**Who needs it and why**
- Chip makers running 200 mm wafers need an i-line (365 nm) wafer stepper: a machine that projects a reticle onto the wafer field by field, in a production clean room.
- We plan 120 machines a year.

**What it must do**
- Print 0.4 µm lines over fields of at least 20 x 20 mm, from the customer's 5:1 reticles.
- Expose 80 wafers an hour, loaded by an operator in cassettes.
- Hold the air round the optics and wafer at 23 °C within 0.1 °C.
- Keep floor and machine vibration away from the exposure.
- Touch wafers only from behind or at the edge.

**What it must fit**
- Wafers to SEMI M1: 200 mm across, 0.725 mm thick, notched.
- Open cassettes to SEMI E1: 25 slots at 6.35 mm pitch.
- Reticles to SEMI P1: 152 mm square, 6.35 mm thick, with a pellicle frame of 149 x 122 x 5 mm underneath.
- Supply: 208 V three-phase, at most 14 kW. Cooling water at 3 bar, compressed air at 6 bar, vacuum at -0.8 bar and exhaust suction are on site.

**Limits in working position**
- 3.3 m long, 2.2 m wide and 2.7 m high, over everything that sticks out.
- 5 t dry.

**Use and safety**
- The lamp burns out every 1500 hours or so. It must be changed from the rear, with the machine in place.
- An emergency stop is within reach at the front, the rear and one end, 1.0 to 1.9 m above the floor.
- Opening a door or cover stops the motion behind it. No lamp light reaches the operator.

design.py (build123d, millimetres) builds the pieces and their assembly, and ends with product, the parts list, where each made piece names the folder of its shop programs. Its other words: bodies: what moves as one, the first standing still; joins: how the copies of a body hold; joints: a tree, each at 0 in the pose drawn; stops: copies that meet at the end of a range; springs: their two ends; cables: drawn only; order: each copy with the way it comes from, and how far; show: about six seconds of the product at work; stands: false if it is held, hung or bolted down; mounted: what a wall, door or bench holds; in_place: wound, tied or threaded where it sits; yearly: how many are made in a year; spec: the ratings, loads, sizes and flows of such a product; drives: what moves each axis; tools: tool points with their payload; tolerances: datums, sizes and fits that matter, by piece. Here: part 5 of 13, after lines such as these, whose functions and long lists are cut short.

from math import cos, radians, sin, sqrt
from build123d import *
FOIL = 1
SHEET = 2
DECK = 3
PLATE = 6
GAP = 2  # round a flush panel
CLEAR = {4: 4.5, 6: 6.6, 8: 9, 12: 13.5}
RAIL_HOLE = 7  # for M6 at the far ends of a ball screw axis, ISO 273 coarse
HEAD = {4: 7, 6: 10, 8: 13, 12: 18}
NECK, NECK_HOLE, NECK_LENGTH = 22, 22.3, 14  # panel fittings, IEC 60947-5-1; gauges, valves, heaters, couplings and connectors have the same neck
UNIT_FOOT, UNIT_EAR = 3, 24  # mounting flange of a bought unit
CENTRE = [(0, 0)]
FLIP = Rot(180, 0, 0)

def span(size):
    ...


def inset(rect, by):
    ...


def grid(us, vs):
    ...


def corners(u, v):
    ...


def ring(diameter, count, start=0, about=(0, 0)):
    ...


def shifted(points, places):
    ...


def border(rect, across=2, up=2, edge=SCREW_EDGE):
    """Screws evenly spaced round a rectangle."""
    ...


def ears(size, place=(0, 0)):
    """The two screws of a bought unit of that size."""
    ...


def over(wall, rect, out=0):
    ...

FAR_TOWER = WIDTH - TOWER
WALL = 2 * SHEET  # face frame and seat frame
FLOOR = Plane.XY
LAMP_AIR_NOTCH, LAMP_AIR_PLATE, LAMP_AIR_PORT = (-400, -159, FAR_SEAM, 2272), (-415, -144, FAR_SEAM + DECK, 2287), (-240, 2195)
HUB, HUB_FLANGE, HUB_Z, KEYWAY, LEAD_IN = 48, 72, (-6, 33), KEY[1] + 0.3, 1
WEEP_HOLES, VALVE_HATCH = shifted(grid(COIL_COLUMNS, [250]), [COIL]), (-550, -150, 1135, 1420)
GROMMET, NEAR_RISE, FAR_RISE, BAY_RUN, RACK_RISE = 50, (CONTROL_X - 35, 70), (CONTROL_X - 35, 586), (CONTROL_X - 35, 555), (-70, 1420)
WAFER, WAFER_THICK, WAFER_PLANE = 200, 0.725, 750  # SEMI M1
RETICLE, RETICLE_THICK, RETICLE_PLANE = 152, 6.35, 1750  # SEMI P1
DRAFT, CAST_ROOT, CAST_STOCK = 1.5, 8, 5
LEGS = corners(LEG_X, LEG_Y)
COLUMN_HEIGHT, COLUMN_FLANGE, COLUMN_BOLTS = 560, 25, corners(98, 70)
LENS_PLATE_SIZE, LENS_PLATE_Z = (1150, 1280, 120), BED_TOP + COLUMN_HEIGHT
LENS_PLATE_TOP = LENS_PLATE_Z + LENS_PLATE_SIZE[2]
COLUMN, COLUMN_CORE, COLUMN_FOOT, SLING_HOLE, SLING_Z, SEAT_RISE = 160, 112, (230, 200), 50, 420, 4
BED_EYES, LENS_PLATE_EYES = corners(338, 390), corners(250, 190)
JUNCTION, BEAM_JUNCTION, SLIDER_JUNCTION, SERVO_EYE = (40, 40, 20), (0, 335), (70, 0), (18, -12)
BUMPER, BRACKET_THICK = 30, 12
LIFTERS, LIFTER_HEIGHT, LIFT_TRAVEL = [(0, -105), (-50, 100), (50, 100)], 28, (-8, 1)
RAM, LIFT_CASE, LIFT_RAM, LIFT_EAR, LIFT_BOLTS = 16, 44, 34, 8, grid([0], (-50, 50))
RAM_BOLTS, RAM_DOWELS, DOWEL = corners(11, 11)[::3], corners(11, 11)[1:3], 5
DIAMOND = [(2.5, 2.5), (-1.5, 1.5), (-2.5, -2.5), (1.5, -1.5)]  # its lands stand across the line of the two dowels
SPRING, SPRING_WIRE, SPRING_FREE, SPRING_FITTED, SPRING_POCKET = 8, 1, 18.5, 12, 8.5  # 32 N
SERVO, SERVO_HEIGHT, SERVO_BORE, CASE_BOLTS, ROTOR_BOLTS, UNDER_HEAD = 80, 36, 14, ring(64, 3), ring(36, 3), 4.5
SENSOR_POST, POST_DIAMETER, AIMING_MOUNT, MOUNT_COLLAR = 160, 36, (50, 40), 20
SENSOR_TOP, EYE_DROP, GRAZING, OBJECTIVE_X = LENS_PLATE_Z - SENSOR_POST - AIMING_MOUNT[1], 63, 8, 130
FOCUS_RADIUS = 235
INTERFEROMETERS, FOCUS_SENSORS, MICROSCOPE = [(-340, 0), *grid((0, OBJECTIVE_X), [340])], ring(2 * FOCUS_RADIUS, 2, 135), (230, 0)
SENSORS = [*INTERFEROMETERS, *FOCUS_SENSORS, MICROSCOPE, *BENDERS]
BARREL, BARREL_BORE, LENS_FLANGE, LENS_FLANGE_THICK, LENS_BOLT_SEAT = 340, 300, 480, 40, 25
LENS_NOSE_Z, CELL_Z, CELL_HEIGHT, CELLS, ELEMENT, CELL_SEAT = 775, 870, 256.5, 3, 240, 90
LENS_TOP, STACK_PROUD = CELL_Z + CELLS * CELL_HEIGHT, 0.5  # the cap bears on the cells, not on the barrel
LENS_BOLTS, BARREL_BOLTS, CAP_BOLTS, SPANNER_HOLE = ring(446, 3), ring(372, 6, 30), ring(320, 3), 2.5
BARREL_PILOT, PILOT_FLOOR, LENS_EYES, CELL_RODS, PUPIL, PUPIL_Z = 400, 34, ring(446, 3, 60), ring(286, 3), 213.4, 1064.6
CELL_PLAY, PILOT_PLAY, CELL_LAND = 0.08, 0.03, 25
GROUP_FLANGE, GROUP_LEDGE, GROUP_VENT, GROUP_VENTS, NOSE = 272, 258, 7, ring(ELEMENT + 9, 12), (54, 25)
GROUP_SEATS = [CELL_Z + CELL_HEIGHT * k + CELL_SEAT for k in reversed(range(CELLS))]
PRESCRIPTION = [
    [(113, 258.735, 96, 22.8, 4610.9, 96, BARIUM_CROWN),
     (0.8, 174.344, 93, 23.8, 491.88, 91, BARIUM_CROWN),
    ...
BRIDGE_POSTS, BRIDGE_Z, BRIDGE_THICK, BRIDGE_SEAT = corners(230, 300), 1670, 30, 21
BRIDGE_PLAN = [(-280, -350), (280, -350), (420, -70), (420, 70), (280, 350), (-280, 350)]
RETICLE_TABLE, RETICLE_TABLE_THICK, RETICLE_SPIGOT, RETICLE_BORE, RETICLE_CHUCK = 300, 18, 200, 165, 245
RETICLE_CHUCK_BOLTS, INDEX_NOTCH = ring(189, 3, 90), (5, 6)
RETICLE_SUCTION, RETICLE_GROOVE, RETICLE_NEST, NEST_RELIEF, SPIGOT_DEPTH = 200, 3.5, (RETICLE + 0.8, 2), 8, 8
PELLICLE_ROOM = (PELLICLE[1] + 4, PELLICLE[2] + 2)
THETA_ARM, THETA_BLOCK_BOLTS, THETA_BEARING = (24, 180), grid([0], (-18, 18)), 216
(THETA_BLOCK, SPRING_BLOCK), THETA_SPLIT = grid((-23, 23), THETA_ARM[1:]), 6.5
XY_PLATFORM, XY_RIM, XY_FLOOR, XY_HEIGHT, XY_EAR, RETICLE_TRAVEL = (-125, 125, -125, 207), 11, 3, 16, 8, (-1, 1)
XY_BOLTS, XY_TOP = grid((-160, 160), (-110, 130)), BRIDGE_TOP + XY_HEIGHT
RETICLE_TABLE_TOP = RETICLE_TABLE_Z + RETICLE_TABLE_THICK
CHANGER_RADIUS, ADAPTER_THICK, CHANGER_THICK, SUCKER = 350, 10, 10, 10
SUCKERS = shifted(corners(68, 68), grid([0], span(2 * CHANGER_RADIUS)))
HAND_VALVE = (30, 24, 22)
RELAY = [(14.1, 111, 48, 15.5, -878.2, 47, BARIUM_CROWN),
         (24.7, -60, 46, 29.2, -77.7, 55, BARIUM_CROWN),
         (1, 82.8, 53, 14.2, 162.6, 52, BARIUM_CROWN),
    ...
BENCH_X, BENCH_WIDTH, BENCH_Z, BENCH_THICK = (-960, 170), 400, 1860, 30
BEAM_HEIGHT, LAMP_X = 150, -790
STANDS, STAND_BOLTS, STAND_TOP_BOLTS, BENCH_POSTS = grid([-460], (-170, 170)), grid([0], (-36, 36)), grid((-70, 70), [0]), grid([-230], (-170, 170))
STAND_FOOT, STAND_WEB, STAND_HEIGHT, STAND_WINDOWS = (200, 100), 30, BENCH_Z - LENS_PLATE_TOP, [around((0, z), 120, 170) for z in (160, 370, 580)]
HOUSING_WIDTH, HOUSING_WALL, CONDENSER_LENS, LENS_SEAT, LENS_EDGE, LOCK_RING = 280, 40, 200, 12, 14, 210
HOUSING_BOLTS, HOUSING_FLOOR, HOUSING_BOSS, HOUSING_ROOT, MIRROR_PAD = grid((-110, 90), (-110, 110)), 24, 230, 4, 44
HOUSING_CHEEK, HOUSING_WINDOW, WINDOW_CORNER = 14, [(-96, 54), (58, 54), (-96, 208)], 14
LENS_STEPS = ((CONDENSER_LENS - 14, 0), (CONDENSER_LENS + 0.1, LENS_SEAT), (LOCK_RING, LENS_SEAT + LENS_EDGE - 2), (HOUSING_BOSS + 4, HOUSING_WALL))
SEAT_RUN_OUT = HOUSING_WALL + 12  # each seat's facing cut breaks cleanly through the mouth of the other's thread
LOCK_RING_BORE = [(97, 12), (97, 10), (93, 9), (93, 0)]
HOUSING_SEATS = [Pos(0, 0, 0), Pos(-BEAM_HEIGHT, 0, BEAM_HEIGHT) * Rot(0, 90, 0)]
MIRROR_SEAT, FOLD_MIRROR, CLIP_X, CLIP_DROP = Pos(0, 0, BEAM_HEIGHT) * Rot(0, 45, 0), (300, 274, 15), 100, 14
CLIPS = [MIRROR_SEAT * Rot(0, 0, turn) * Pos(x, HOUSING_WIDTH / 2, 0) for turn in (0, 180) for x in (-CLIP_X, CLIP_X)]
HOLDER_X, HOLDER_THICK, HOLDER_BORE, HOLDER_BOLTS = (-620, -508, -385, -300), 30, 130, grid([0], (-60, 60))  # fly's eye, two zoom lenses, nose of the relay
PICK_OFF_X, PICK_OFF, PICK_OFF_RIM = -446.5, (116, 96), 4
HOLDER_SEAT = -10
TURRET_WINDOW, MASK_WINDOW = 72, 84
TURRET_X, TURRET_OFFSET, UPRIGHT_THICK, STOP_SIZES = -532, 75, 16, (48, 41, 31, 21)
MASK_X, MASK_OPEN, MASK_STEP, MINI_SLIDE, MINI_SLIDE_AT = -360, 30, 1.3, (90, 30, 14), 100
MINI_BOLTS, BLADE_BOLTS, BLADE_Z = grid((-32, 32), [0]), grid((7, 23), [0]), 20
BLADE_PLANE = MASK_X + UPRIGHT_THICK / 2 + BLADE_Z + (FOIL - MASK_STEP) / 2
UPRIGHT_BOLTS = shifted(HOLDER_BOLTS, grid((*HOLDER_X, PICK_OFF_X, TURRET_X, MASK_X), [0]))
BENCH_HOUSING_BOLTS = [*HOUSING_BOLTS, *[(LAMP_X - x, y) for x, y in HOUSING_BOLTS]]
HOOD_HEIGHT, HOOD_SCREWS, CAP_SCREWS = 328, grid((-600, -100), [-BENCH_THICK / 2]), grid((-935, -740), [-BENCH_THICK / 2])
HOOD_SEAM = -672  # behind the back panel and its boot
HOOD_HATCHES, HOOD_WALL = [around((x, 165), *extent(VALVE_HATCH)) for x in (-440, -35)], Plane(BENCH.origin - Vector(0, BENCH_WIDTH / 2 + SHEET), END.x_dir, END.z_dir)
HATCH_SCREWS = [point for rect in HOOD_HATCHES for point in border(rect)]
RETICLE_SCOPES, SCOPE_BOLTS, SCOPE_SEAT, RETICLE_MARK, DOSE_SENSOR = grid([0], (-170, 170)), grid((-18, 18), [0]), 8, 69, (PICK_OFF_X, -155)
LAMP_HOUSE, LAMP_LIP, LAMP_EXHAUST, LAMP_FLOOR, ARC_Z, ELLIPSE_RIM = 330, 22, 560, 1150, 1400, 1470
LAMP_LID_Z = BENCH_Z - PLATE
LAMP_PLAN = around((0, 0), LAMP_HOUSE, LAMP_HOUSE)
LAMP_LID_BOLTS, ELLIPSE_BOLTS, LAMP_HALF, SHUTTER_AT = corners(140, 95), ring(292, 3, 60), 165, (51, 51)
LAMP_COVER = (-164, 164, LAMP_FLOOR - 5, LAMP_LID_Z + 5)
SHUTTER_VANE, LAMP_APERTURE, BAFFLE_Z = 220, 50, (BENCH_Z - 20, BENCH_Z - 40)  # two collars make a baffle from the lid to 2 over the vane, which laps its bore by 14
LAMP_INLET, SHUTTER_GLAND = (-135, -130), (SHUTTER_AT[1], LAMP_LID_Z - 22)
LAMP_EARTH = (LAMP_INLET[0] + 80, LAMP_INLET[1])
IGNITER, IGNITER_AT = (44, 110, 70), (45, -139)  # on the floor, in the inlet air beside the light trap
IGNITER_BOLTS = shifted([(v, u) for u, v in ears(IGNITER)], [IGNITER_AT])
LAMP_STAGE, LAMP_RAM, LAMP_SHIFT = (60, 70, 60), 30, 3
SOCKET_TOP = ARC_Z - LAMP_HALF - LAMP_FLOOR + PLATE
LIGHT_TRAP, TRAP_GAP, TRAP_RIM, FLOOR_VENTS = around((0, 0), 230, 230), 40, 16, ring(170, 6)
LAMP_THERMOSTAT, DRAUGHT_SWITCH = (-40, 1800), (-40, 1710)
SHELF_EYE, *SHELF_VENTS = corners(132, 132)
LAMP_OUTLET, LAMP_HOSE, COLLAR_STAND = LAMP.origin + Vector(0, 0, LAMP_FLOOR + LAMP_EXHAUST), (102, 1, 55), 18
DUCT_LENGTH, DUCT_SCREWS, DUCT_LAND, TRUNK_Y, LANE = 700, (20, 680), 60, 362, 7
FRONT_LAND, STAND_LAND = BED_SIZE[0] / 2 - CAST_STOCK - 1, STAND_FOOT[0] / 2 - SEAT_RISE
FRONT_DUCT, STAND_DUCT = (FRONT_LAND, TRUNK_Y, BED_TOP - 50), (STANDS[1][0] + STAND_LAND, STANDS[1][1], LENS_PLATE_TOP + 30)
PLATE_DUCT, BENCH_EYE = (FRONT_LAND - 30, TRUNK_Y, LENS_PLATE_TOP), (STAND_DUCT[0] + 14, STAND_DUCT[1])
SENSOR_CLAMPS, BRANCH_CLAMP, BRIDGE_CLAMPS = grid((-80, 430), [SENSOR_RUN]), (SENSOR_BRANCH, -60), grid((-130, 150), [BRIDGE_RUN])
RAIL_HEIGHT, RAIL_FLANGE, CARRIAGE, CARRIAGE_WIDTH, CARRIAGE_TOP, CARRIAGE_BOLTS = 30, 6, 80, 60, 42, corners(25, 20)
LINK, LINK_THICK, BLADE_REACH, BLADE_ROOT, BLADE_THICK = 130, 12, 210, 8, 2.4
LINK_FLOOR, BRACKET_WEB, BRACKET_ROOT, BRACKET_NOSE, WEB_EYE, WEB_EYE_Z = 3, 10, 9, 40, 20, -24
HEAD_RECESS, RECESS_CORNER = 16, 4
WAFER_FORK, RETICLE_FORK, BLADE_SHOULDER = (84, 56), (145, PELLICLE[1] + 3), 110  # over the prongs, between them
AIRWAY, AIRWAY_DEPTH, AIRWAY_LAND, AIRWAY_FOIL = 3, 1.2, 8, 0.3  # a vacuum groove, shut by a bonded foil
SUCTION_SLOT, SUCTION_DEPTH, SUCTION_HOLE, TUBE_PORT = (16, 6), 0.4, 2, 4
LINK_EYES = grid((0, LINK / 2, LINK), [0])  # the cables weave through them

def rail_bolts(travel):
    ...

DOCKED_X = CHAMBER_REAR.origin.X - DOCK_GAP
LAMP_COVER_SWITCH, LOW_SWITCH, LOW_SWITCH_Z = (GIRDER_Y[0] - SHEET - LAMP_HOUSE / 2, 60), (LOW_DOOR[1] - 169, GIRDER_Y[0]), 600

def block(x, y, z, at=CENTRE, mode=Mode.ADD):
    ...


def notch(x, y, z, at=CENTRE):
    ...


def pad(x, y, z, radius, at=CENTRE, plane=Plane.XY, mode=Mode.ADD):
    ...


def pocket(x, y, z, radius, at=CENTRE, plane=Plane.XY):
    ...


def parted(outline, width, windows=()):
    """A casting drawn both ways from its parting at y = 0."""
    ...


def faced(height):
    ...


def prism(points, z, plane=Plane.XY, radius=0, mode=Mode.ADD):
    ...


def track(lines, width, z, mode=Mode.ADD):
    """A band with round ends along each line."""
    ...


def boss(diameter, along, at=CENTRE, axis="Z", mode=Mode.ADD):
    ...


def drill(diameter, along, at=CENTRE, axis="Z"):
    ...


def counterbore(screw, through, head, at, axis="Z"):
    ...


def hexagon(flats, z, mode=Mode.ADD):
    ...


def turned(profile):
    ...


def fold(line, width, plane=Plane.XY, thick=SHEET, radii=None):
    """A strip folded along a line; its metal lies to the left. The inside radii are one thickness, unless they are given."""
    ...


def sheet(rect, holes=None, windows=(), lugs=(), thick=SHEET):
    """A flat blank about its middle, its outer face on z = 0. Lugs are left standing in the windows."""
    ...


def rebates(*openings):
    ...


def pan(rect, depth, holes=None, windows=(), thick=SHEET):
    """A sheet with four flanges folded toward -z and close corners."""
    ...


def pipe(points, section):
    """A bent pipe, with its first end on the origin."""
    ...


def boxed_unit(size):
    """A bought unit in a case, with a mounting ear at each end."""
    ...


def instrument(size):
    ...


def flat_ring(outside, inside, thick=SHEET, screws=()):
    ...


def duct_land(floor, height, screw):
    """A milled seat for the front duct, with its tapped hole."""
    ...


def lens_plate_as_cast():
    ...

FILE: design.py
def make_lens_plate():
    height = LENS_PLATE_SIZE[2]
    with BuildPart() as piece:
        add(lens_plate_as_cast())
        faced(height)
        drill(BARREL + 1, (0, height))
        drill(12, (0, 23), [*shifted(COLUMN_BOLTS, LEGS), *SENSORS])
        drill(12, (height - 26, height), [*LENS_BOLTS, *BRIDGE_POSTS, *shifted(STAND_BOLTS, STANDS)])
        drill(16, (height - 32, height), LENS_PLATE_EYES)
        drill(6, (0, 14), [*SENSOR_CLAMPS, BRANCH_CLAMP])
        drill(6, (height - 14, height), [(PLATE_DUCT[0] - screw, TRUNK_Y) for screw in DUCT_SCREWS])
        duct_land(LENS_PLATE_Z, height, DUCT_SCREWS[1])
    return piece.part


def post(diameter, length, tap):
    """A round spacer with an M12 stud under it and a tapped top."""
    with BuildPart() as piece:
        turned([(0, -18), (6, -18), (6, -3), (4.7, -3), (4.7, 0), (diameter / 2, 0), (diameter / 2, length), (0, length)])
        drill(tap, (length - 2.25 * tap, length))
    return piece.part


def make_sensor_post():
    """Eight carry the optical heads, and two the front of the illuminator's bench."""
    return post(POST_DIAMETER, SENSOR_POST, 8)


def aiming_mount(seat=AIMING_MOUNT[1]):
    """Each optical head comes on one. Three locked screws tip the head; its heading and height are set on the post, where the slit collar is drawn shut."""
    size = AIMING_MOUNT[0]
    top, screw = seat + MOUNT_COLLAR, [(-size / 2 - 4, seat + MOUNT_COLLAR / 2)]
    boss(size, (0, 8))
    boss(6, (8, 12), ring(size - 12, 3))
    boss(size, (12, top))
    block((-size / 2 - 10, 0), 16, (seat + 2, top))
    drill(POST_DIAMETER, (seat, top))
    notch((-size, 0), 1.5, (seat, top))
    notch((-size, 0), size, (seat, seat + 1.5))
    boss(5, 16, screw, "Y")
    boss(8.5, (8, 13), screw, "Y")


def make_interferometer():
    """Its three beams, along +x, give the mirror's travel, yaw and pitch."""
    with BuildPart() as piece:
        pad(60, 70, (-80, 0), 4)
        boss(9, (0, 38), shifted([(-8, 6), (8, 6), (0, -6)], [(0, -EYE_DROP)]), "X")
        drill(14, 70, [(0, -EYE_DROP)], "Y")
        aiming_mount()
    return piece.part


def make_focus_sensor():
    """Its snout dips toward the exposure field, under the nose of the lens."""
    with BuildPart() as piece:
        pad(90, 44, (-36, 0), 4)
        with Locations(Pos(FOCUS_RADIUS, 0, WAFER_PLANE + WAFER_THICK - SENSOR_TOP) * Rot(0, GRAZING, 0)):
            boss(18, (-FOCUS_RADIUS, 55 - FOCUS_RADIUS), axis="X")
        aiming_mount()
    return piece.part


def make_alignment_microscope():
    """It looks down on the stage's way to the hand, where every point of the wafer can come under it."""
    reach = MICROSCOPE[0] - OBJECTIVE_X
    with BuildPart() as piece:
        pad(60, (-70, reach + 14), (-28, 0), 6)
        boss(26, (-40, -28), [(0, reach)])
        aiming_mount()
    return piece.part


def make_reticle_microscope():
    """Its slim nose looks at a mark beside the pattern, and stays out of the exposing light."""
    reach = RETICLE_SCOPES[1][1] - RETICLE_MARK
    with BuildPart() as piece:
        pad(60, (-24, reach - 20), (-28, 0), 6)
        block(16, (0, reach + 4), (-28, -16))
        boss(7, (-40, -28), [(0, reach)])
        counterbore(6, (-28, 0), (-28, -SCOPE_SEAT), SCOPE_BOLTS)
    return piece.part


def make_beam_bender():
    with BuildPart() as piece:
        boss(30, (-EYE_DROP, 0))
        pad(36, 36, (-EYE_DROP - 18, 18 - EYE_DROP), 2)
        for axis in "XY":
            drill(14, 36, [(0, -EYE_DROP)], axis)
        drill(14, (-EYE_DROP - 18, -EYE_DROP - 10))
        aiming_mount(16)
        boss(POST_DIAMETER, (16, AIMING_MOUNT[1]))
        boss(8, (AIMING_MOUNT[1], AIMING_MOUNT[1] + 12))
    return piece.part


def make_stage_junction():
    with BuildPart() as piece:
        instrument(JUNCTION)
    return piece.part


def make_dose_sensor():
    """Its window lies in the focus of the picked-off light, where it reads the middle of the field through any stop."""
    with BuildPart() as piece:
        turned([(0, -10), (3, -10), (3, 0), (8, 0), (8, BEAM_HEIGHT), (0, BEAM_HEIGHT)])
        boss(24, 30, [(0, BEAM_HEIGHT)], "X")
    return piece.part


# ---- Projection lens: elements cemented in cells, stacked in a barrel


def lower_barrel_section():
    """The outside and the inside, both from below. The pilot, turned in one chucking with the bore, centres the upper barrel."""
    nose, shoulder, wall, room = LENS_NOSE_Z - LENS_PLATE_TOP, CELL_Z - LENS_PLATE_TOP, BARREL / 2, BARREL_BORE / 2
    return ([(62, nose), (wall, shoulder - 20), (wall, 0), (LENS_FLANGE / 2, 0), (LENS_FLANGE / 2, LENS_FLANGE_THICK)],
            [(44, nose), (44, nose + 3), (NOSE[0] + 3, nose + 3), (NOSE[0] + 3, nose + NOSE[1]), (room - 25, shoulder), (room, shoulder),
             (room, PILOT_FLOOR - 3), (room + LEAD_IN, PILOT_FLOOR), (BARREL_PILOT / 2, PILOT_FLOOR), (BARREL_PILOT / 2, LENS_FLANGE_THICK - LEAD_IN), (BARREL_PILOT / 2 + LEAD_IN, LENS_FLANGE_THICK)])


def hollow(outside, inside):
    turned([*outside, *inside[::-1]])


def make_lower_barrel():
    with BuildPart() as piece:
        hollow(*lower_barrel_section())
        counterbore(12, (0, LENS_FLANGE_THICK), (LENS_BOLT_SEAT, LENS_FLANGE_THICK), LENS_BOLTS)
        drill(8, (PILOT_FLOOR - 20, PILOT_FLOOR), BARREL_BOLTS)
        drill(12, (LENS_FLANGE_THICK - 26, LENS_FLANGE_THICK), LENS_EYES)
    return piece.part


def lens(diameter, edge, below, above, flat=8):
    """A lens with flat rims; below and above are the heights by which its faces bulge."""
    rim, clear = diameter / 2, diameter / 2 - flat
    with BuildPart() as piece:
        with BuildSketch(Plane.XZ):
            with BuildLine():
                Polyline((clear, 0), (rim, 0), (rim, edge), (clear, edge))
                TangentArc((0, edge + above), (clear, edge), tangent=(1, 0))
                Line((0, edge + above), (0, -below))
                TangentArc((0, -below), (clear, 0), tangent=(1, 0)) if below else Line((0, 0), (clear, 0))
            make_face()
        revolve(axis=Axis.Z)
    return piece.part


def lens_faces(rows, z):
    """The pole and the rim of each face, as (radius, height), for light that falls from height z."""
    faces = []
    for row in rows:
        for gap, radius, half in (row[:3], row[3:6]):
            z -= gap
            faces.append(((0, z), (half, z - radius * (1 - sqrt(1 - (half / radius) ** 2)))))
    return faces


def lens_group(faces, top, bottom, flange, vents=()):
    """Elements that come centred and cemented in a flanged sleeve, each air space with a purge hole; top and bottom are the sleeve's outline. Sleeve and glass are drawn as one"""
    wall = top[-1][0]
    with BuildPart() as piece:
        with BuildSketch(Plane.XZ):
            with BuildLine():
                Polyline(faces[0][1], *top, (wall, LENS_EDGE), (flange / 2, LENS_EDGE), (flange / 2, 0), (wall, 0), *bottom, faces[-1][1])
                Line(faces[0][0], faces[-1][0])
                for face in (faces[0], faces[-1]):
                    TangentArc(*face, tangent=(1, 0))
            make_face()
            for above, below in zip(faces[1::2], faces[2::2]):
                with BuildLine():
                    for ends in zip(above, below):
                        Line(*ends)
                    for face in (above, below):
                        TangentArc(*face, tangent=(1, 0))
                make_face(mode=Mode.SUBTRACT)
        revolve(axis=Axis.Z)
        for (_, above), (_, below) in zip(faces[1::2], faces[2::2]):
            drill(1.5, (min(above[0], below[0]) - 0.5, flange), [(0, (above[1] + below[1]) / 2)], "Y")
        if vents:
            drill(GROUP_VENT, (0, LENS_EDGE), vents)
    return piece.part


def projection_group(number):
    """The vents in its flange let the air out as its cell sinks into the barrel. The last one carries the stop, and tapers into the nose."""
    seat, wall = GROUP_SEATS[number - 1], ELEMENT / 2
    faces = lens_faces(sum(PRESCRIPTION[:number], []), RETICLE_PLANE - seat)[-2 * len(PRESCRIPTION[number - 1]):]
    (mouth, high), (_, low) = faces[0][1], faces[-1][1]
    top, bottom = [(wall, high)], [(wall, low)]
    if number == CELLS:
        top = grid((mouth, wall), [PUPIL_Z - seat])
        bottom = [(wall, CELL_Z + LENS_EDGE - seat), (NOSE[0], LENS_NOSE_Z + NOSE[1] - seat), (NOSE[0], low)]
    return lens_group(faces, top, bottom, GROUP_FLANGE, GROUP_VENTS)


def upper_barrel_section():
    height, wall, room = LENS_TOP - STACK_PROUD - LENS_PLATE_TOP - PILOT_FLOOR, BARREL / 2, BARREL_BORE / 2
    return [*grid([(BARREL_PILOT - PILOT_PLAY) / 2], (0, 16)), (wall, 16), (wall, height)], [(room, 0), (room, height - 3), (room + LEAD_IN, height)]


def make_upper_barrel():
    outside, inside = upper_barrel_section()
    with BuildPart() as piece:
        hollow(outside, inside)
        drill(CLEAR[8], (0, outside[1][1]), BARREL_BOLTS)
        drill(6, (outside[-1][1] - 18, outside[-1][1]), CAP_BOLTS)
    return piece.part


def lens_cell_section():
    """It bears in the barrel on two lands. Its top is lapped to the air space that the measured glass calls for."""
    outer, seat, ledge = (BARREL_BORE - CELL_PLAY) / 2, GROUP_FLANGE / 2 + 0.05, GROUP_LEDGE / 2
    waist = [(outer, CELL_LAND), (outer - 0.5, CELL_LAND + 2), (outer - 0.5, CELL_HEIGHT - CELL_LAND - 2), (outer, CELL_HEIGHT - CELL_LAND)]
    return ([(outer - 0.5, 0), (outer, 2), *waist, (outer, CELL_HEIGHT)],
            [(seat, 0), (seat, CELL_SEAT - LENS_EDGE), (ledge, CELL_SEAT - LENS_EDGE), (ledge, CELL_SEAT), (seat, CELL_SEAT), (seat, CELL_HEIGHT)])


def make_lens_cell():
    with BuildPart() as piece:
        hollow(*lens_cell_section())
        drill(4, (CELL_HEIGHT - 10, CELL_HEIGHT), CELL_RODS)  # for the rods that lower it
    return piece.part


def make_aperture_stop():
    return flat_ring(ELEMENT, PUPIL, FOIL)


def make_entry_lens_group():
    return projection_group(1)


def make_middle_lens_group():
    return projection_group(2)


def make_exit_lens_group():
    return projection_group(3)


def barrel_cap_section():
    return [(BARREL / 2, 0), (BARREL / 2, 16)], [(107, 0), (93, 5), (93, 10), (99, 10), (99, 16)]


def make_barrel_cap():
    with BuildPart() as piece:
        hollow(*barrel_cap_section())
        counterbore(6, (0, 16), (8, 16), CAP_BOLTS)
        drill(SPANNER_HOLE, (6, 10), ring(192, 2, -20))
    return piece.part


# ---- Reticle stage and changer


def make_bridge_post():
    return post(70, BRIDGE_Z - LENS_PLATE_TOP, 12)


def make_reticle_bridge():
    with BuildPart() as piece:
        prism(BRIDGE_PLAN, (0, BRIDGE_THICK), radius=BRIDGE_THICK)
        drill(RETICLE_SPIGOT, (0, BRIDGE_THICK))
        counterbore(12, (0, BRIDGE_THICK), (BRIDGE_SEAT, BRIDGE_THICK), BRIDGE_POSTS)
        drill(12, (0, BRIDGE_THICK), BENCH_POSTS)
        drill(6, (BRIDGE_THICK - 16, BRIDGE_THICK), [*shifted(LIFT_BOLTS, [(CHANGER_RADIUS, 0)]), *BRIDGE_CLAMPS, *XY_BOLTS])
    return piece.part


def make_reticle_stage_base():
    """The open-frame stage's preloaded crossed rollers and its two piezo motors are left out"""
    outer, inner = inset(XY_PLATFORM, -2 * XY_RIM), inset(XY_PLATFORM, -XY_RIM)
    with BuildPart() as piece:
        pad(outer[:2], outer[2:], (0, XY_HEIGHT), 4)
        pad(2 * XY_BOLTS[-1][0] + 22, outer[2:], (0, XY_EAR), 4)
        notch(inset(inner, -RETICLE_TRAVEL[1])[:2], inset(inner, -0.05)[2:], (XY_FLOOR, XY_HEIGHT))
        drill(RETICLE_SPIGOT, (0, XY_FLOOR))
        drill(CLEAR[6], (0, XY_EAR), XY_BOLTS)
    return piece.part


def make_reticle_x_frame():
    outer = inset(XY_PLATFORM, -XY_RIM)
    with BuildPart() as piece:
        block(outer[:2], outer[2:], (XY_FLOOR + 0.05, XY_HEIGHT))
        notch(inset(XY_PLATFORM, -0.05)[:2], inset(XY_PLATFORM, -RETICLE_TRAVEL[1])[2:], (XY_FLOOR + 2, XY_HEIGHT))
        drill(RETICLE_SPIGOT, (0, XY_HEIGHT))
    return piece.part

def make_reticle_y_frame():
    with BuildPart() as piece:
        block(XY_PLATFORM[:2], XY_PLATFORM[2:], (XY_FLOOR + 2.05, XY_HEIGHT))
        drill(THETA_BEARING - 7, (0, XY_HEIGHT))
        drill(THETA_BEARING + 0.06, (XY_HEIGHT - SPIGOT_DEPTH, XY_HEIGHT))
        drill(4, (0, XY_HEIGHT), shifted(THETA_BLOCK_BOLTS, [THETA_BLOCK, SPRING_BLOCK]))
    return piece.part


def make_theta_ring():
    return flat_ring(THETA_BEARING, RETICLE_SPIGOT, SPIGOT_DEPTH + 1)


def make_reticle_table():
    with BuildPart() as piece:
        with BuildSketch() as outline:
            Circle(RETICLE_TABLE / 2)
            Rectangle(THETA_ARM[0], THETA_ARM[1] + 12, align=(Align.CENTER, Align.MIN))
            fillet(outline.vertices().group_by(Axis.Y)[-2], 9)
        extrude(amount=RETICLE_TABLE_THICK)
        boss(RETICLE_SPIGOT - 0.03, (-SPIGOT_DEPTH, 0))
        drill(RETICLE_BORE + 10, (-SPIGOT_DEPTH, RETICLE_TABLE_THICK))
        drill(4, (RETICLE_TABLE_THICK - 12, RETICLE_TABLE_THICK), RETICLE_CHUCK_BOLTS)
    return piece.part


def make_theta_block():
    """One carries the piezo screw, and the other seats the spring across the arm."""
    with BuildPart() as piece:
        block(16, 50, (0, RETICLE_TABLE_THICK))
        drill(10, 16, [(THETA_SPLIT, RETICLE_TABLE_THICK / 2)], "X")
        drill(SPRING_POCKET, (-8, THETA_ARM[0] / 2 + SPRING_FITTED - SPRING_BLOCK[0]), [(-THETA_SPLIT, RETICLE_TABLE_THICK / 2)], "X")
        counterbore(4, (0, RETICLE_TABLE_THICK), (UNDER_HEAD, RETICLE_TABLE_THICK), THETA_BLOCK_BOLTS)
    return piece.part


def index_notch():
    return grid([0], (4 - RETICLE_BORE / 2, -4 - RETICLE_BORE / 2))


def reticle_nest(seat, depth):
    """The upper half of its walls flares, and leads the reticle in."""
    notch(RETICLE_NEST[0], RETICLE_NEST[0], (seat, seat + depth))
    with BuildSketch(Plane.XY.offset(seat + depth / 2)) as mouth:
        Rectangle(RETICLE_NEST[0], RETICLE_NEST[0])
    extrude(mouth.sketch, amount=depth / 2, taper=-45, mode=Mode.SUBTRACT)


def make_reticle_chuck():
    seat = RETICLE_PLANE - RETICLE_TABLE_TOP
    nest, top = RETICLE_NEST[0], seat + RETICLE_NEST[1]
    with BuildPart() as piece:
        boss(RETICLE_CHUCK, (0, top))
        drill(RETICLE_BORE, (0, top))
        reticle_nest(seat, RETICLE_NEST[1])
        pocket(nest, PELLICLE_ROOM[0], (seat - PELLICLE_ROOM[1], seat), NEST_RELIEF / 2 + 0.5)
        drill(NEST_RELIEF, (seat, top), corners(nest / 2, nest / 2))
        counterbore(4, (0, top), (UNDER_HEAD, top), RETICLE_CHUCK_BOLTS)
        track([index_notch()], INDEX_NOTCH[0], (top - INDEX_NOTCH[1], top), Mode.SUBTRACT)
        with BuildSketch():  # vacuum groove, shut by the table
            Circle((RETICLE_SUCTION + TUBE_PORT) / 2)
            Circle((RETICLE_SUCTION - TUBE_PORT) / 2, mode=Mode.SUBTRACT)
        extrude(amount=RETICLE_GROOVE, mode=Mode.SUBTRACT)
        drill(AIRWAY, (0, seat), ring(RETICLE_SUCTION, 4, 45))
        drill(TUBE_PORT, (-RETICLE_CHUCK / 2, -RETICLE_SUCTION / 2), [(0, TUBE_PORT)], "X")
        with Locations(Location((-RETICLE_SUCTION / 2, 0, TUBE_PORT), (0, 90, 0))):
            Cone(TUBE_PORT / 2, 0, 0.3 * TUBE_PORT, align=(Align.CENTER, Align.CENTER, Align.MIN), mode=Mode.SUBTRACT)
    return piece.part


def make_reticle():
    with BuildPart() as piece:
        block(RETICLE, RETICLE, (0, RETICLE_THICK))
    return piece.part


def make_lift_table_case():
    with BuildPart() as piece:
        pad(LIFT_CASE, LIFT_CASE, (0, 18), 3)
        pad(20, 2 * LIFT_BOLTS[1][1] + 18, (0, LIFT_EAR), 3)
        notch(LIFT_RAM + 0.1, LIFT_RAM + 0.1, (3, 18))
        drill(CLEAR[6], (0, LIFT_EAR), LIFT_BOLTS)
    return piece.part


def make_lift_table_ram():
    """A round dowel and a diamond pin give the heading of what it carries."""
    radius = (DOWEL - 0.01) / 2
    with BuildPart() as piece:
        block(LIFT_RAM, LIFT_RAM, (11, LIFTER_HEIGHT))
        with BuildSketch(Plane.XY.offset(LIFTER_HEIGHT)):
            with Locations(RAM_DOWELS[1]):
                Circle(radius)
                Polygon(*DIAMOND, align=None, mode=Mode.INTERSECT)
            with Locations(RAM_DOWELS[0]):
                Circle(radius)
        extrude(amount=4)
        drill(4, (LIFTER_HEIGHT - 10, LIFTER_HEIGHT), RAM_BOLTS)
    return piece.part


def make_servo_adapter():
    with BuildPart() as piece:
        boss(SERVO, (-ADAPTER_THICK, 0))
        drill(DOWEL, (-ADAPTER_THICK, 0), RAM_DOWELS)
        counterbore(4, (-ADAPTER_THICK, 0), (UNDER_HEAD - ADAPTER_THICK, 0), RAM_BOLTS)
        drill(HEAD[4] + 1, (UNDER_HEAD - ADAPTER_THICK, 0))
        counterbore(4, (-ADAPTER_THICK, 0), (-ADAPTER_THICK, -UNDER_HEAD), CASE_BOLTS)
        drill(AIRWAY, (-SERVO / 2, 0), [(0, -AIRWAY)], "X")  # vacuum to the servo's hollow shaft
    return piece.part


def make_changer_arm():
    """Turned by 36 degrees, a hand stands square to the reticle robot's blade; at 90 it is over the chuck."""
    hands = grid([0], span(2 * CHANGER_RADIUS))
    with BuildPart() as piece:
        with BuildSketch() as outline:
            Rectangle(60, 2 * CHANGER_RADIUS)
            with Locations(*hands):
                Rectangle(160, 160)
                Rectangle(116, 116, mode=Mode.SUBTRACT)
            fillet(outline.vertices(), 10)
        extrude(amount=CHANGER_THICK)
        drill(4, (0, CHANGER_THICK), SUCKERS)
        drill(6, (0, CHANGER_THICK))
        counterbore(4, (0, CHANGER_THICK), (UNDER_HEAD, CHANGER_THICK), ROTOR_BOLTS)
    return piece.part


def make_hand_valve():
    """Vacuum comes up its hollow stud; each hand has a valve of its own, which holds without current."""
    with BuildPart() as piece:
        instrument(HAND_VALVE)
        drill(AIRWAY, (-8, 8))
    return piece.part


def make_vacuum_pad():
    with BuildPart() as piece:
        turned([(0.8, -8), (2, -8), (2, 0), (4, 0), (4, SUCKER - 4), (5, SUCKER), (0.8, SUCKER)])
    return piece.part


# ---- Illuminator: lamp, shutter, collimator, mirror, filter, fly's eye, stop, zoom lenses, masking blades, relay lens, mirror, condenser


def bench_stand_as_cast():
    half = STAND_FOOT[0] / 2
    with BuildPart() as piece:
        for top, width, windows in ((COLUMN_FLANGE + SEAT_RISE, STAND_FOOT[1], ()), (STAND_HEIGHT + CAST_STOCK, STAND_WEB, STAND_WINDOWS)):
            parted([(-half, -CAST_STOCK), (half, -CAST_STOCK), (half, top), (-half, top)], width, windows)
        root = STAND_WEB / 2 + CAST_ROOT + 2
        prism([(-root, COLUMN_FLANGE), (root, COLUMN_FLANGE), (0, COLUMN_FLANGE + root + 4)], STAND_FOOT[0] - 12, Plane.YZ)
    return piece.part


def stand_seats():
    inner, outer = STAND_WEB / 2 + CAST_ROOT + 3, STAND_FOOT[1] / 2 + 5
    return [(*y, COLUMN_FLANGE, 2 * COLUMN_FLANGE) for y in ((inner, outer), (-outer, -inner))]


def make_bench_stand():
    with BuildPart() as piece:
        add(bench_stand_as_cast())
        faced(STAND_HEIGHT)
        for seat in stand_seats():
            notch(STAND_FOOT[0], seat[:2], seat[2:])
        drill(CLEAR[12], (0, COLUMN_FLANGE), STAND_BOLTS)
        drill(8, (STAND_HEIGHT - 24, STAND_HEIGHT), STAND_TOP_BOLTS)
        split(bisect_by=Plane.ZY.offset(-STAND_LAND))
        drill(6, (STAND_LAND - 14, STAND_LAND), [(0, STAND_DUCT[2] + screw - LENS_PLATE_TOP) for screw in DUCT_SCREWS], "X")
    return piece.part


def make_optical_bench():
    through = (-BENCH_THICK, 0)
    with BuildPart() as piece:
        block(BENCH_X, BENCH_WIDTH, through)
        drill(190, through)
        drill(120, through, [(LAMP_X, 0)])
        drill(40, through, [BENCH_EYE])
        drill(6, (-12, 0), [DOSE_SENSOR])
        counterbore(8, through, (-16, 0), [*shifted(STAND_TOP_BOLTS, STANDS), *BENCH_POSTS])
        counterbore(8, through, (-BENCH_THICK, -14), BENCH_HOUSING_BOLTS)
        counterbore(6, through, (-BENCH_THICK, -8), UPRIGHT_BOLTS)
        drill(6, (-BENCH_THICK, -12), [*shifted(LAMP_LID_BOLTS, [(LAMP_X, 0)]), *shifted(SCOPE_BOLTS, RETICLE_SCOPES)])
        for edge in (-BENCH_WIDTH / 2, BENCH_WIDTH / 2 - 10):
            drill(4, (edge, edge + 10), HOOD_SCREWS + CAP_SCREWS, "Y")
    return piece.part


def on_the_mirror(along, out):
    """A point of the housing's outline, measured from the middle of the mirror's face."""
    point = (MIRROR_SEAT * Pos(along, 0, out)).position
    return point.X, point.Z


def housing_core():
    """The room between the cheeks and the two bores, each running on into a print."""
    wall, top = HOUSING_FLOOR - BEAM_HEIGHT, HOUSING_WALL + SEAT_RISE
    with BuildPart(mode=Mode.PRIVATE) as lens_boss:
        boss(HOUSING_BOSS + 2 * HOUSING_ROOT + 2, (0, HOUSING_FLOOR))
        boss(HOUSING_BOSS, (0, top))
        fillet(lens_boss.edges().filter_by(GeomType.CIRCLE).group_by(Axis.Z)[1].sort_by(SortBy.RADIUS)[0], HOUSING_ROOT)
    with BuildPart() as core:
        prism([(wall, HOUSING_FLOOR), (wall + 330, HOUSING_FLOOR), (wall, HOUSING_FLOOR + 330)], HOUSING_WIDTH - 2 * HOUSING_CHEEK, Plane.XZ, CAST_STOCK)
        fillet(core.faces().filter_by(Axis.Y).edges(), HOUSING_ROOT)
        with Locations(*HOUSING_SEATS):
            add(lens_boss.part, mode=Mode.SUBTRACT)
            Cylinder(LENS_STEPS[0][0] / 2 - CAST_STOCK, 2 * top + 10)
    return core.part


def housing_as_cast():
    """Without its core. Only the four pads under the mirror stand above the rim."""
    stock, toe, side = CAST_STOCK + 0.5, 182, HOUSING_WIDTH / 2
    pads = [(x + reach * MIRROR_PAD / 2, out) for x in (CLIP_X, -CLIP_X) for reach, out in ((1.4, -1), (1, stock), (-1, stock), (-1.4, -1))]
    rim = [on_the_mirror(*point) for point in ((toe, -1), *pads, (-toe, -1))]
    with BuildPart() as piece:
        parted([(-BEAM_HEIGHT - stock, -stock), (rim[0][0], -stock), *rim, (-BEAM_HEIGHT - stock, rim[-1][1])], HOUSING_WIDTH)
        for y in (-side, side):
            with BuildSketch(Plane.XZ.offset(y)) as window:
                Polygon(*HOUSING_WINDOW, align=None)
                fillet(window.vertices(), WINDOW_CORNER)
            extrude(window.sketch, amount=HOUSING_CHEEK + 1, dir=(0, y, 0), taper=2 * DRAFT, mode=Mode.SUBTRACT)
    return piece.part


def make_mirror_housing():
    with BuildPart() as piece:
        add(housing_as_cast())
        add(housing_core(), mode=Mode.SUBTRACT)
        for seat in (*HOUSING_SEATS, MIRROR_SEAT * FLIP):
            split(bisect_by=Plane(seat))
        for diameter, depth in LENS_STEPS:
            with Locations(*[seat * Pos(0, 0, depth) for seat in HOUSING_SEATS]):
                Cylinder(diameter / 2, SEAT_RUN_OUT - depth, align=(Align.CENTER, Align.CENTER, Align.MIN), mode=Mode.SUBTRACT)
        drill(8, (0, HOUSING_FLOOR), HOUSING_BOLTS)
        with Locations(*[clip * Pos(0, -HOUSING_CHEEK / 2, -CLIP_DROP) * Rot(90, 0, 0) for clip in CLIPS]):
            Cylinder(2, HOUSING_CHEEK, mode=Mode.SUBTRACT)
    return piece.part


def make_condenser_lens():
    return lens(CONDENSER_LENS, LENS_EDGE, 18.17, 6.66)


def make_collimator():
    """Its focus is the ellipse's second one, so that a beam of 76 falls on the fly's eye."""
    return lens(CONDENSER_LENS, LENS_EDGE, 18, 18, flat=50)


def make_lock_ring():
    with BuildPart() as piece:
        turned([(LOCK_RING / 2, 0), (LOCK_RING / 2, 12), *LOCK_RING_BORE])
        drill(SPANNER_HOLE, (8, 12), ring(LOCK_RING - 8, 2, 30))
    return piece.part


def make_fold_mirror():
    with BuildPart() as piece:
        block(*FOLD_MIRROR[:2], (0, FOLD_MIRROR[2]))
    return piece.part


def make_mirror_clip():
    with BuildPart() as piece:
        fold([(-16, FOLD_MIRROR[2]), (0, FOLD_MIRROR[2]), (0, -CLIP_DROP - 10)], 36, Plane.YZ)
        drill(CLEAR[4], (0, SHEET), [(0, -CLIP_DROP)], "Y")
    return piece.part


def upright(thick, y, height):
    block(thick, y, (0, height))
    drill(6, (0, 18), HOLDER_BOLTS)


def make_turret_upright():
    with BuildPart() as piece:
        upright(UPRIGHT_THICK, (-80, 125), BEAM_HEIGHT + 55)
        pocket(TURRET_WINDOW, TURRET_WINDOW, UPRIGHT_THICK, 16, [(0, BEAM_HEIGHT)], Plane.YZ)
        bolts = [(TURRET_OFFSET - u, BEAM_HEIGHT + v) for u, v in CASE_BOLTS]
        counterbore(4, UPRIGHT_THICK, (UNDER_HEAD - UPRIGHT_THICK / 2, UPRIGHT_THICK / 2), bolts, "X")
    return piece.part


def make_aperture_turret():
    with BuildPart() as piece:
        add(flat_ring(2 * TURRET_OFFSET + 74, 10, SHEET, ROTOR_BOLTS))
        for size, point in zip(STOP_SIZES, ring(2 * TURRET_OFFSET, len(STOP_SIZES))):
            drill(size, (0, SHEET), [point])
    return piece.part


def make_masking_upright():
    face, width = UPRIGHT_THICK / 2, MINI_SLIDE[1]
    reaches = [side * (MINI_SLIDE_AT + x) for side in (-1, 1) for x, _ in MINI_BOLTS]
    with BuildPart() as piece:
        upright(UPRIGHT_THICK, 2 * BEAM_HEIGHT, 2 * BEAM_HEIGHT)
        pocket(MASK_WINDOW, MASK_WINDOW, UPRIGHT_THICK, 4, [(0, BEAM_HEIGHT)], Plane.YZ)
        notch((face - MASK_STEP, face), width + 1, (0, 2 * BEAM_HEIGHT))
        counterbore(4, UPRIGHT_THICK, (-face, face - UNDER_HEAD), [(y, BEAM_HEIGHT) for y in reaches], "X")
        counterbore(4, UPRIGHT_THICK, (-face, face - UNDER_HEAD - MASK_STEP), [(0, BEAM_HEIGHT + z) for z in reaches], "X")
    return piece.part


def make_blade_slide():
    with BuildPart() as piece:
        block(*MINI_SLIDE[:2], (0, MINI_SLIDE[2]))
        notch(2 * MASK_OPEN, 20.1, (10, MINI_SLIDE[2]))
        drill(4, (0, 9), MINI_BOLTS)
    return piece.part


def make_blade_carriage():
    with BuildPart() as piece:
        block((0, MASK_OPEN), 20, (10.05, BLADE_Z))
        drill(4, (BLADE_Z - 9, BLADE_Z), BLADE_BOLTS)
    return piece.part


def make_masking_blade():
    edge = MASK_OPEN - MINI_SLIDE_AT
    with BuildPart() as piece:
        block((edge, edge + 40), 84, (0, FOIL))
        block((edge, MASK_OPEN), 20, (0, FOIL))
        drill(CLEAR[4], (0, FOIL), BLADE_BOLTS)
    return piece.part


def make_optic_holder():
    with BuildPart() as piece:
        upright(HOLDER_THICK, 150, BEAM_HEIGHT)
        boss(150, HOLDER_THICK, [(0, BEAM_HEIGHT)], "X")
        drill(HOLDER_BORE - 14, HOLDER_THICK, [(0, BEAM_HEIGHT)], "X")
        drill(HOLDER_BORE + 0.1, (HOLDER_SEAT, HOLDER_THICK / 2), [(0, BEAM_HEIGHT)], "X")
    return piece.part


def make_band_filter():
    with BuildPart() as piece:
        boss(CONDENSER_LENS, (0, LENS_EDGE))
    return piece.part


def make_fly_eye():
    with BuildPart() as piece:
        boss(HOLDER_BORE, (0, 24))
        block(9.5, 9.5, (24, 48), grid(range(-25, 26, 10), range(-25, 26, 10)))
    return piece.part


def make_zoom_lens():
    return lens(HOLDER_BORE, 10, 9, 3.5)


def make_relay_lens():
    """Its flange is locked in the mirror housing, and a holder carries its nose."""
    faces = lens_faces(RELAY, LENS_SEAT + LENS_EDGE - BEAM_HEIGHT - BLADE_PLANE)
    top, bottom = ([(HOLDER_BORE / 2, rim[1])] for _, rim in (faces[0], faces[-1]))
    return lens_group(faces, top, bottom, CONDENSER_LENS)


def make_pick_off():
    """A thin quartz plate across the whole beam, which sends a hundredth of it to the dose sensor."""
    width, height = PICK_OFF
    with BuildPart() as piece:
        upright(HOLDER_THICK, 150, 22)
        with Locations(Rot(0, 0, 45)):
            block(3 * PICK_OFF_RIM, width - 50, (0, BEAM_HEIGHT - height / 2))
            with Locations((0, 0, BEAM_HEIGHT)):
                block(PICK_OFF_RIM, width + 2 * PICK_OFF_RIM, height + 2 * PICK_OFF_RIM)
                notch(PICK_OFF_RIM, width, height, grid(span(PICK_OFF_RIM + FOIL), [0]))
    return piece.part


def make_lamp_house_floor():
    return sheet(LAMP_PLAN, {LAMP_RAM + 2 * LAMP_SHIFT: CENTRE, NECK: [LAMP_INLET], 6: [LAMP_EARTH, *ears(LAMP_STAGE), *IGNITER_BOLTS], 4: [LAMP_COVER_SWITCH], 40: FLOOR_VENTS}, thick=PLATE)


def make_light_trap():
    """It shades the floor's air inlets from the arc, and catches a burst lamp. The air goes round its rim."""
    return pan(LIGHT_TRAP, TRAP_RIM, {58: CENTRE})


def make_lamp_igniter():
    """It strikes the arc from the supply's open-circuit voltage; its pulse stays inside the lamp house."""
    return boxed_unit(IGNITER)


def make_lamp_stage():
    """It hangs under the floor with its socket inside; three micrometers with locks centre the arc while the lamp burns. Its slides are drawn as one"""
    knobs = grid((-22, 0, 22), [LAMP_STAGE[2] / 2])
    with BuildPart() as piece:
        add(boxed_unit(LAMP_STAGE))
        boss(LAMP_RAM, (-SOCKET_TOP, 0))
        drill(8, (-SOCKET_TOP, 18 - SOCKET_TOP))
        boss(8, (-55, 0), knobs, "X")
        boss(16, (-80, -55), knobs, "X")
    return piece.part


def lamp_house_sheet(line):
    half = LAMP_HOUSE / 2
    fold(line, (0, LAMP_LID_Z - LAMP_FLOOR))
    drill(4, (-half, SHEET - half), shifted(border(LAMP_COVER), [(0, -LAMP_FLOOR)]), "X")


def make_lamp_house_wall():
    half = LAMP_HOUSE / 2
    with BuildPart() as piece:
        lamp_house_sheet([(-half, LAMP_LIP - half), (-half, -half), (half, -half), (half, half - SHEET)])
        drill(NECK_HOLE, (half - SHEET, half), shifted([SHUTTER_GLAND], [(0, -LAMP_FLOOR)]), "X")
        drill(4, (half - SHEET, half), shifted([LAMP_THERMOSTAT], [(0, -LAMP_FLOOR)]), "X")
        drill(6, (half - SHEET, half), shifted([DRAUGHT_SWITCH], [(0, -LAMP_FLOOR)]), "X")
    return piece.part


def make_lamp_house_side():
    half = LAMP_HOUSE / 2
    with BuildPart() as piece:
        lamp_house_sheet([(half, half), (-half, half), (-half, half - LAMP_LIP)])
        drill(100, (half - SHEET, half), [(0, LAMP_EXHAUST)], "Y")
    return piece.part


def make_ellipse_shelf():
    with BuildPart() as piece:
        pad(LAMP_HOUSE - WALL, LAMP_HOUSE - WALL, (-DECK, 0), 4)
        drill(272, (-DECK, 0))
        drill(30, (-DECK, 0), SHELF_VENTS)
        drill(GROMMET, (-DECK, 0), [SHELF_EYE])
        drill(6, (-DECK, 0), ELLIPSE_BOLTS)
    return piece.part


def make_lamp_house_lid():
    servo = [(SHUTTER_AT[0] + x, SHUTTER_AT[1] - y) for x, y in CASE_BOLTS]
    with BuildPart() as piece:
        add(sheet(LAMP_PLAN, {LAMP_APERTURE: CENTRE, CLEAR[6]: LAMP_LID_BOLTS, CLEAR[4]: servo}, thick=PLATE))
        drill(9, (SHEET - PLATE, 0), servo)
    return piece.part


def make_ellipse_mirror():
    """The arc burns at its first focus, 50 over the vertex; the second lies at the shutter."""
    major, minor, centre = 257.5, 152.5, ARC_Z + 207.5 - ELLIPSE_RIM
    with BuildPart() as piece:
        with BuildSketch(Plane.XZ):
            with Locations((0, centre)):
                Ellipse(minor + 4, major + 4)
                Ellipse(minor, major, mode=Mode.SUBTRACT)
            with Locations((38, UNIT_FOOT)):
                Rectangle(minor, major, align=(Align.MIN, Align.MAX), mode=Mode.INTERSECT)
        revolve(axis=Axis.Z)
        with PolarLocations(143, 3, 60):
            Box(24, 24, UNIT_FOOT, align=(Align.CENTER, Align.CENTER, Align.MIN))
        drill(CLEAR[6], (0, UNIT_FOOT), ELLIPSE_BOLTS)
    return piece.part


def make_mercury_lamp():
    with BuildPart() as piece:
        Sphere(31)
        boss(22, 2 * LAMP_HALF)
        for z in (-LAMP_HALF, LAMP_HALF - 40):
            boss(28, (z, z + 40))
        boss(8, (-LAMP_HALF - 15, 0))
    return piece.part


def make_shutter_vane():
    """Bright aluminium, which throws back most of the focused light and spreads the rest."""
    with BuildPart() as piece:
        with BuildSketch():
            Circle(SHUTTER_VANE / 2)
            for corner in ((Align.MIN, Align.MIN), (Align.MAX, Align.MAX)):
                Rectangle(SHUTTER_VANE, SHUTTER_VANE, align=corner, mode=Mode.SUBTRACT)
            Circle(28)
        extrude(amount=FOIL)
        drill(CLEAR[4], (0, FOIL), ROTOR_BOLTS)
    return piece.part


def make_lamp_exhaust():
    """It is taped on the lamp house's collar. After docking, a soft sleeve joins its upper end to the cabinet's collar."""
    start, end = LAMP_OUTLET + Vector(0, LAMP_HOUSE / 2 + GAP), Vector(DOCKED_X + LAMP_AIR_PORT[0], FAR_TOWER - 2 * COLLAR_STAND, LAMP_AIR_PORT[1])
    lead = Vector(0, LAMP_HOSE[2] + COLLAR_STAND)
    knee = Vector(end.X, start.Y, start.Z) + lead
    return pipe([start, start + lead, knee, end - lead, end], LAMP_HOSE)


def make_lamp_cover():
    return sheet(LAMP_COVER, {CLEAR[4]: border(LAMP_COVER)})


def make_lamp_thermostat():
    with BuildPart() as piece:
        boss(4, (-6, 0))
        hexagon(17, (0, 4))
        boss(16, (4, 16))
    return piece.part


def hood_section(keep, screws):
    plan = inset((*BENCH_X, *span(BENCH_WIDTH)), -SHEET)
    add(over(FLOOR, plan, HOOD_HEIGHT) * pan(plan, HOOD_HEIGHT + BENCH_THICK))
    split(bisect_by=Plane.YZ.offset(HOOD_SEAM), keep=keep)
    drill(CLEAR[4], BENCH_WIDTH + WALL, screws, "Y")


def make_illuminator_hood():
    near = (-BENCH_WIDTH, 0)
    with BuildPart() as piece:
        hood_section(Keep.TOP, HOOD_SCREWS)
        drill(4, near, HATCH_SCREWS, "Y")
        for rect in rebates(*HOOD_HATCHES):
            notch(rect[:2], near, rect[2:])
    return piece.part


def make_hood_cap():
    """It draws off rearward into the lamp bay, and bares the first mirror, the collimator and the band filter. Foil tape shuts its seam."""
    with BuildPart() as piece:
        hood_section(Keep.BOTTOM, CAP_SCREWS)
    return piece.part


def make_service_hatch():
    """Two open the illuminator with its hood in place; one in the bay opens on the expansion valve and the heaters' terminals."""
    return sheet(VALVE_HATCH, {CLEAR[4]: border(VALVE_HATCH)})


# ---- Wafer and reticle loaders


def actuator_rail(travel):
    """A ball screw axis along x, with its motor at the low end; the carriage stands at the origin."""
    start, end = travel[0] - CARRIAGE / 2, travel[1] + CARRIAGE / 2
    with BuildPart() as piece:
        block((start - 20, end + 20), CARRIAGE_WIDTH, (0, RAIL_HEIGHT))
        block((start - 20, end + 20), 86, (0, RAIL_FLANGE))
        block((start - 115, start - 20), 40, (1, 41))
        notch((start, end), 40.1, (10, RAIL_HEIGHT))
        drill(RAIL_HOLE, (0, RAIL_FLANGE), rail_bolts(travel))
    return piece.part


def bracket_outline(overhang, drop):
    foot, tip = -drop - CARRIAGE / 2, SERVO / 2
    return [(-overhang, 0), (-overhang, foot), (BRACKET_THICK - overhang, foot), (tip, -BRACKET_NOSE), (tip, 0)]


def bracket_bay(overhang, drop):
    """The room beside the web, open on two sides."""
    return BRACKET_THICK - overhang, SERVO / 2 + 2 * BRACKET_ROOT, -drop - CARRIAGE / 2 - 2 * BRACKET_ROOT, -BRACKET_THICK


def head_recesses():
    """Rooms for the heads of the servo's screws, open to the nearer side: their spans in y, z and x."""
    heights = (-BRACKET_THICK - 2 * RECESS_CORNER, -UNDER_HEAD)
    return [((y - HEAD_RECESS / 2, y + HEAD_RECESS / 2), heights, (x - 5, SERVO / 2) if x > 0 else (-SERVO / 2, x + 5)) for x, y in CASE_BOLTS]


def lift_bracket(overhang, drop):
    """Carries the shoulder servo on z = 0, from a leg on the lift's carriage, with a web between the two."""
    bay = bracket_bay(overhang, drop)
    with BuildPart() as piece:
        prism(bracket_outline(overhang, drop), SERVO, Plane.YZ)
        for side in ((-SERVO / 2, -BRACKET_WEB / 2), (BRACKET_WEB / 2, SERVO / 2)):
            pocket(bay[:2], bay[2:], side, BRACKET_ROOT, plane=Plane.YZ)
        for recess in head_recesses():
            pocket(*recess, RECESS_CORNER, plane=Plane.YZ)
        drill(CLEAR[4], (-BRACKET_THICK, 0), CASE_BOLTS)
        drill(CLEAR[6], (-overhang, bay[0]), [(x, z - drop) for z, x in CARRIAGE_BOLTS], "Y")
        drill(WEB_EYE, BRACKET_WEB, [(0, WEB_EYE_Z)], "X")
        drill(SERVO_BORE, (WEB_EYE_Z, 0))
    return piece.part


def make_arm_link():
    with BuildPart() as piece:
        with BuildSketch():
            with Locations((LINK / 2, 0)):
                SlotCenterToCenter(LINK, SERVO)
        extrude(amount=LINK_THICK)
        pocket((34, LINK - 44), 56, (LINK_FLOOR, LINK_THICK), 8)
        drill(SERVO_BORE, (0, LINK_THICK), LINK_EYES)
        counterbore(4, (0, LINK_THICK), (UNDER_HEAD, LINK_THICK), ROTOR_BOLTS)
        counterbore(4, (0, LINK_THICK), (0, LINK_THICK - UNDER_HEAD), shifted(CASE_BOLTS, [(LINK, 0)]))
    return piece.part


def suction_slots(points):
    return [shifted(grid(span(SUCTION_SLOT[0]), [0]), [point]) for point in points]


def vacuum_ways(lines, suction, top=BLADE_THICK):
    track(lines, AIRWAY_LAND, (0, AIRWAY_FOIL), Mode.SUBTRACT)
    track(lines, AIRWAY, (0, AIRWAY_DEPTH), Mode.SUBTRACT)
    track(suction_slots(suction), SUCTION_SLOT[1], (top - SUCTION_DEPTH, top), Mode.SUBTRACT)
    drill(SUCTION_HOLE, (0, top), suction)


def airway_foil(lines, inlet=()):
    """It shuts the grooves, and is pierced where the vacuum comes from below."""
    with BuildPart() as piece:
        track(lines, AIRWAY_LAND - 0.4, (0, AIRWAY_FOIL))
        if inlet:
            drill(AIRWAY, (0, AIRWAY_FOIL), inlet)
    return piece.part

def blade_airways(width, gap):
    return [[(0, 0), (11, side * 19), *grid((BLADE_SHOULDER, BLADE_REACH + 20), [side * (width + gap) / 4])] for side in (-1, 1)]
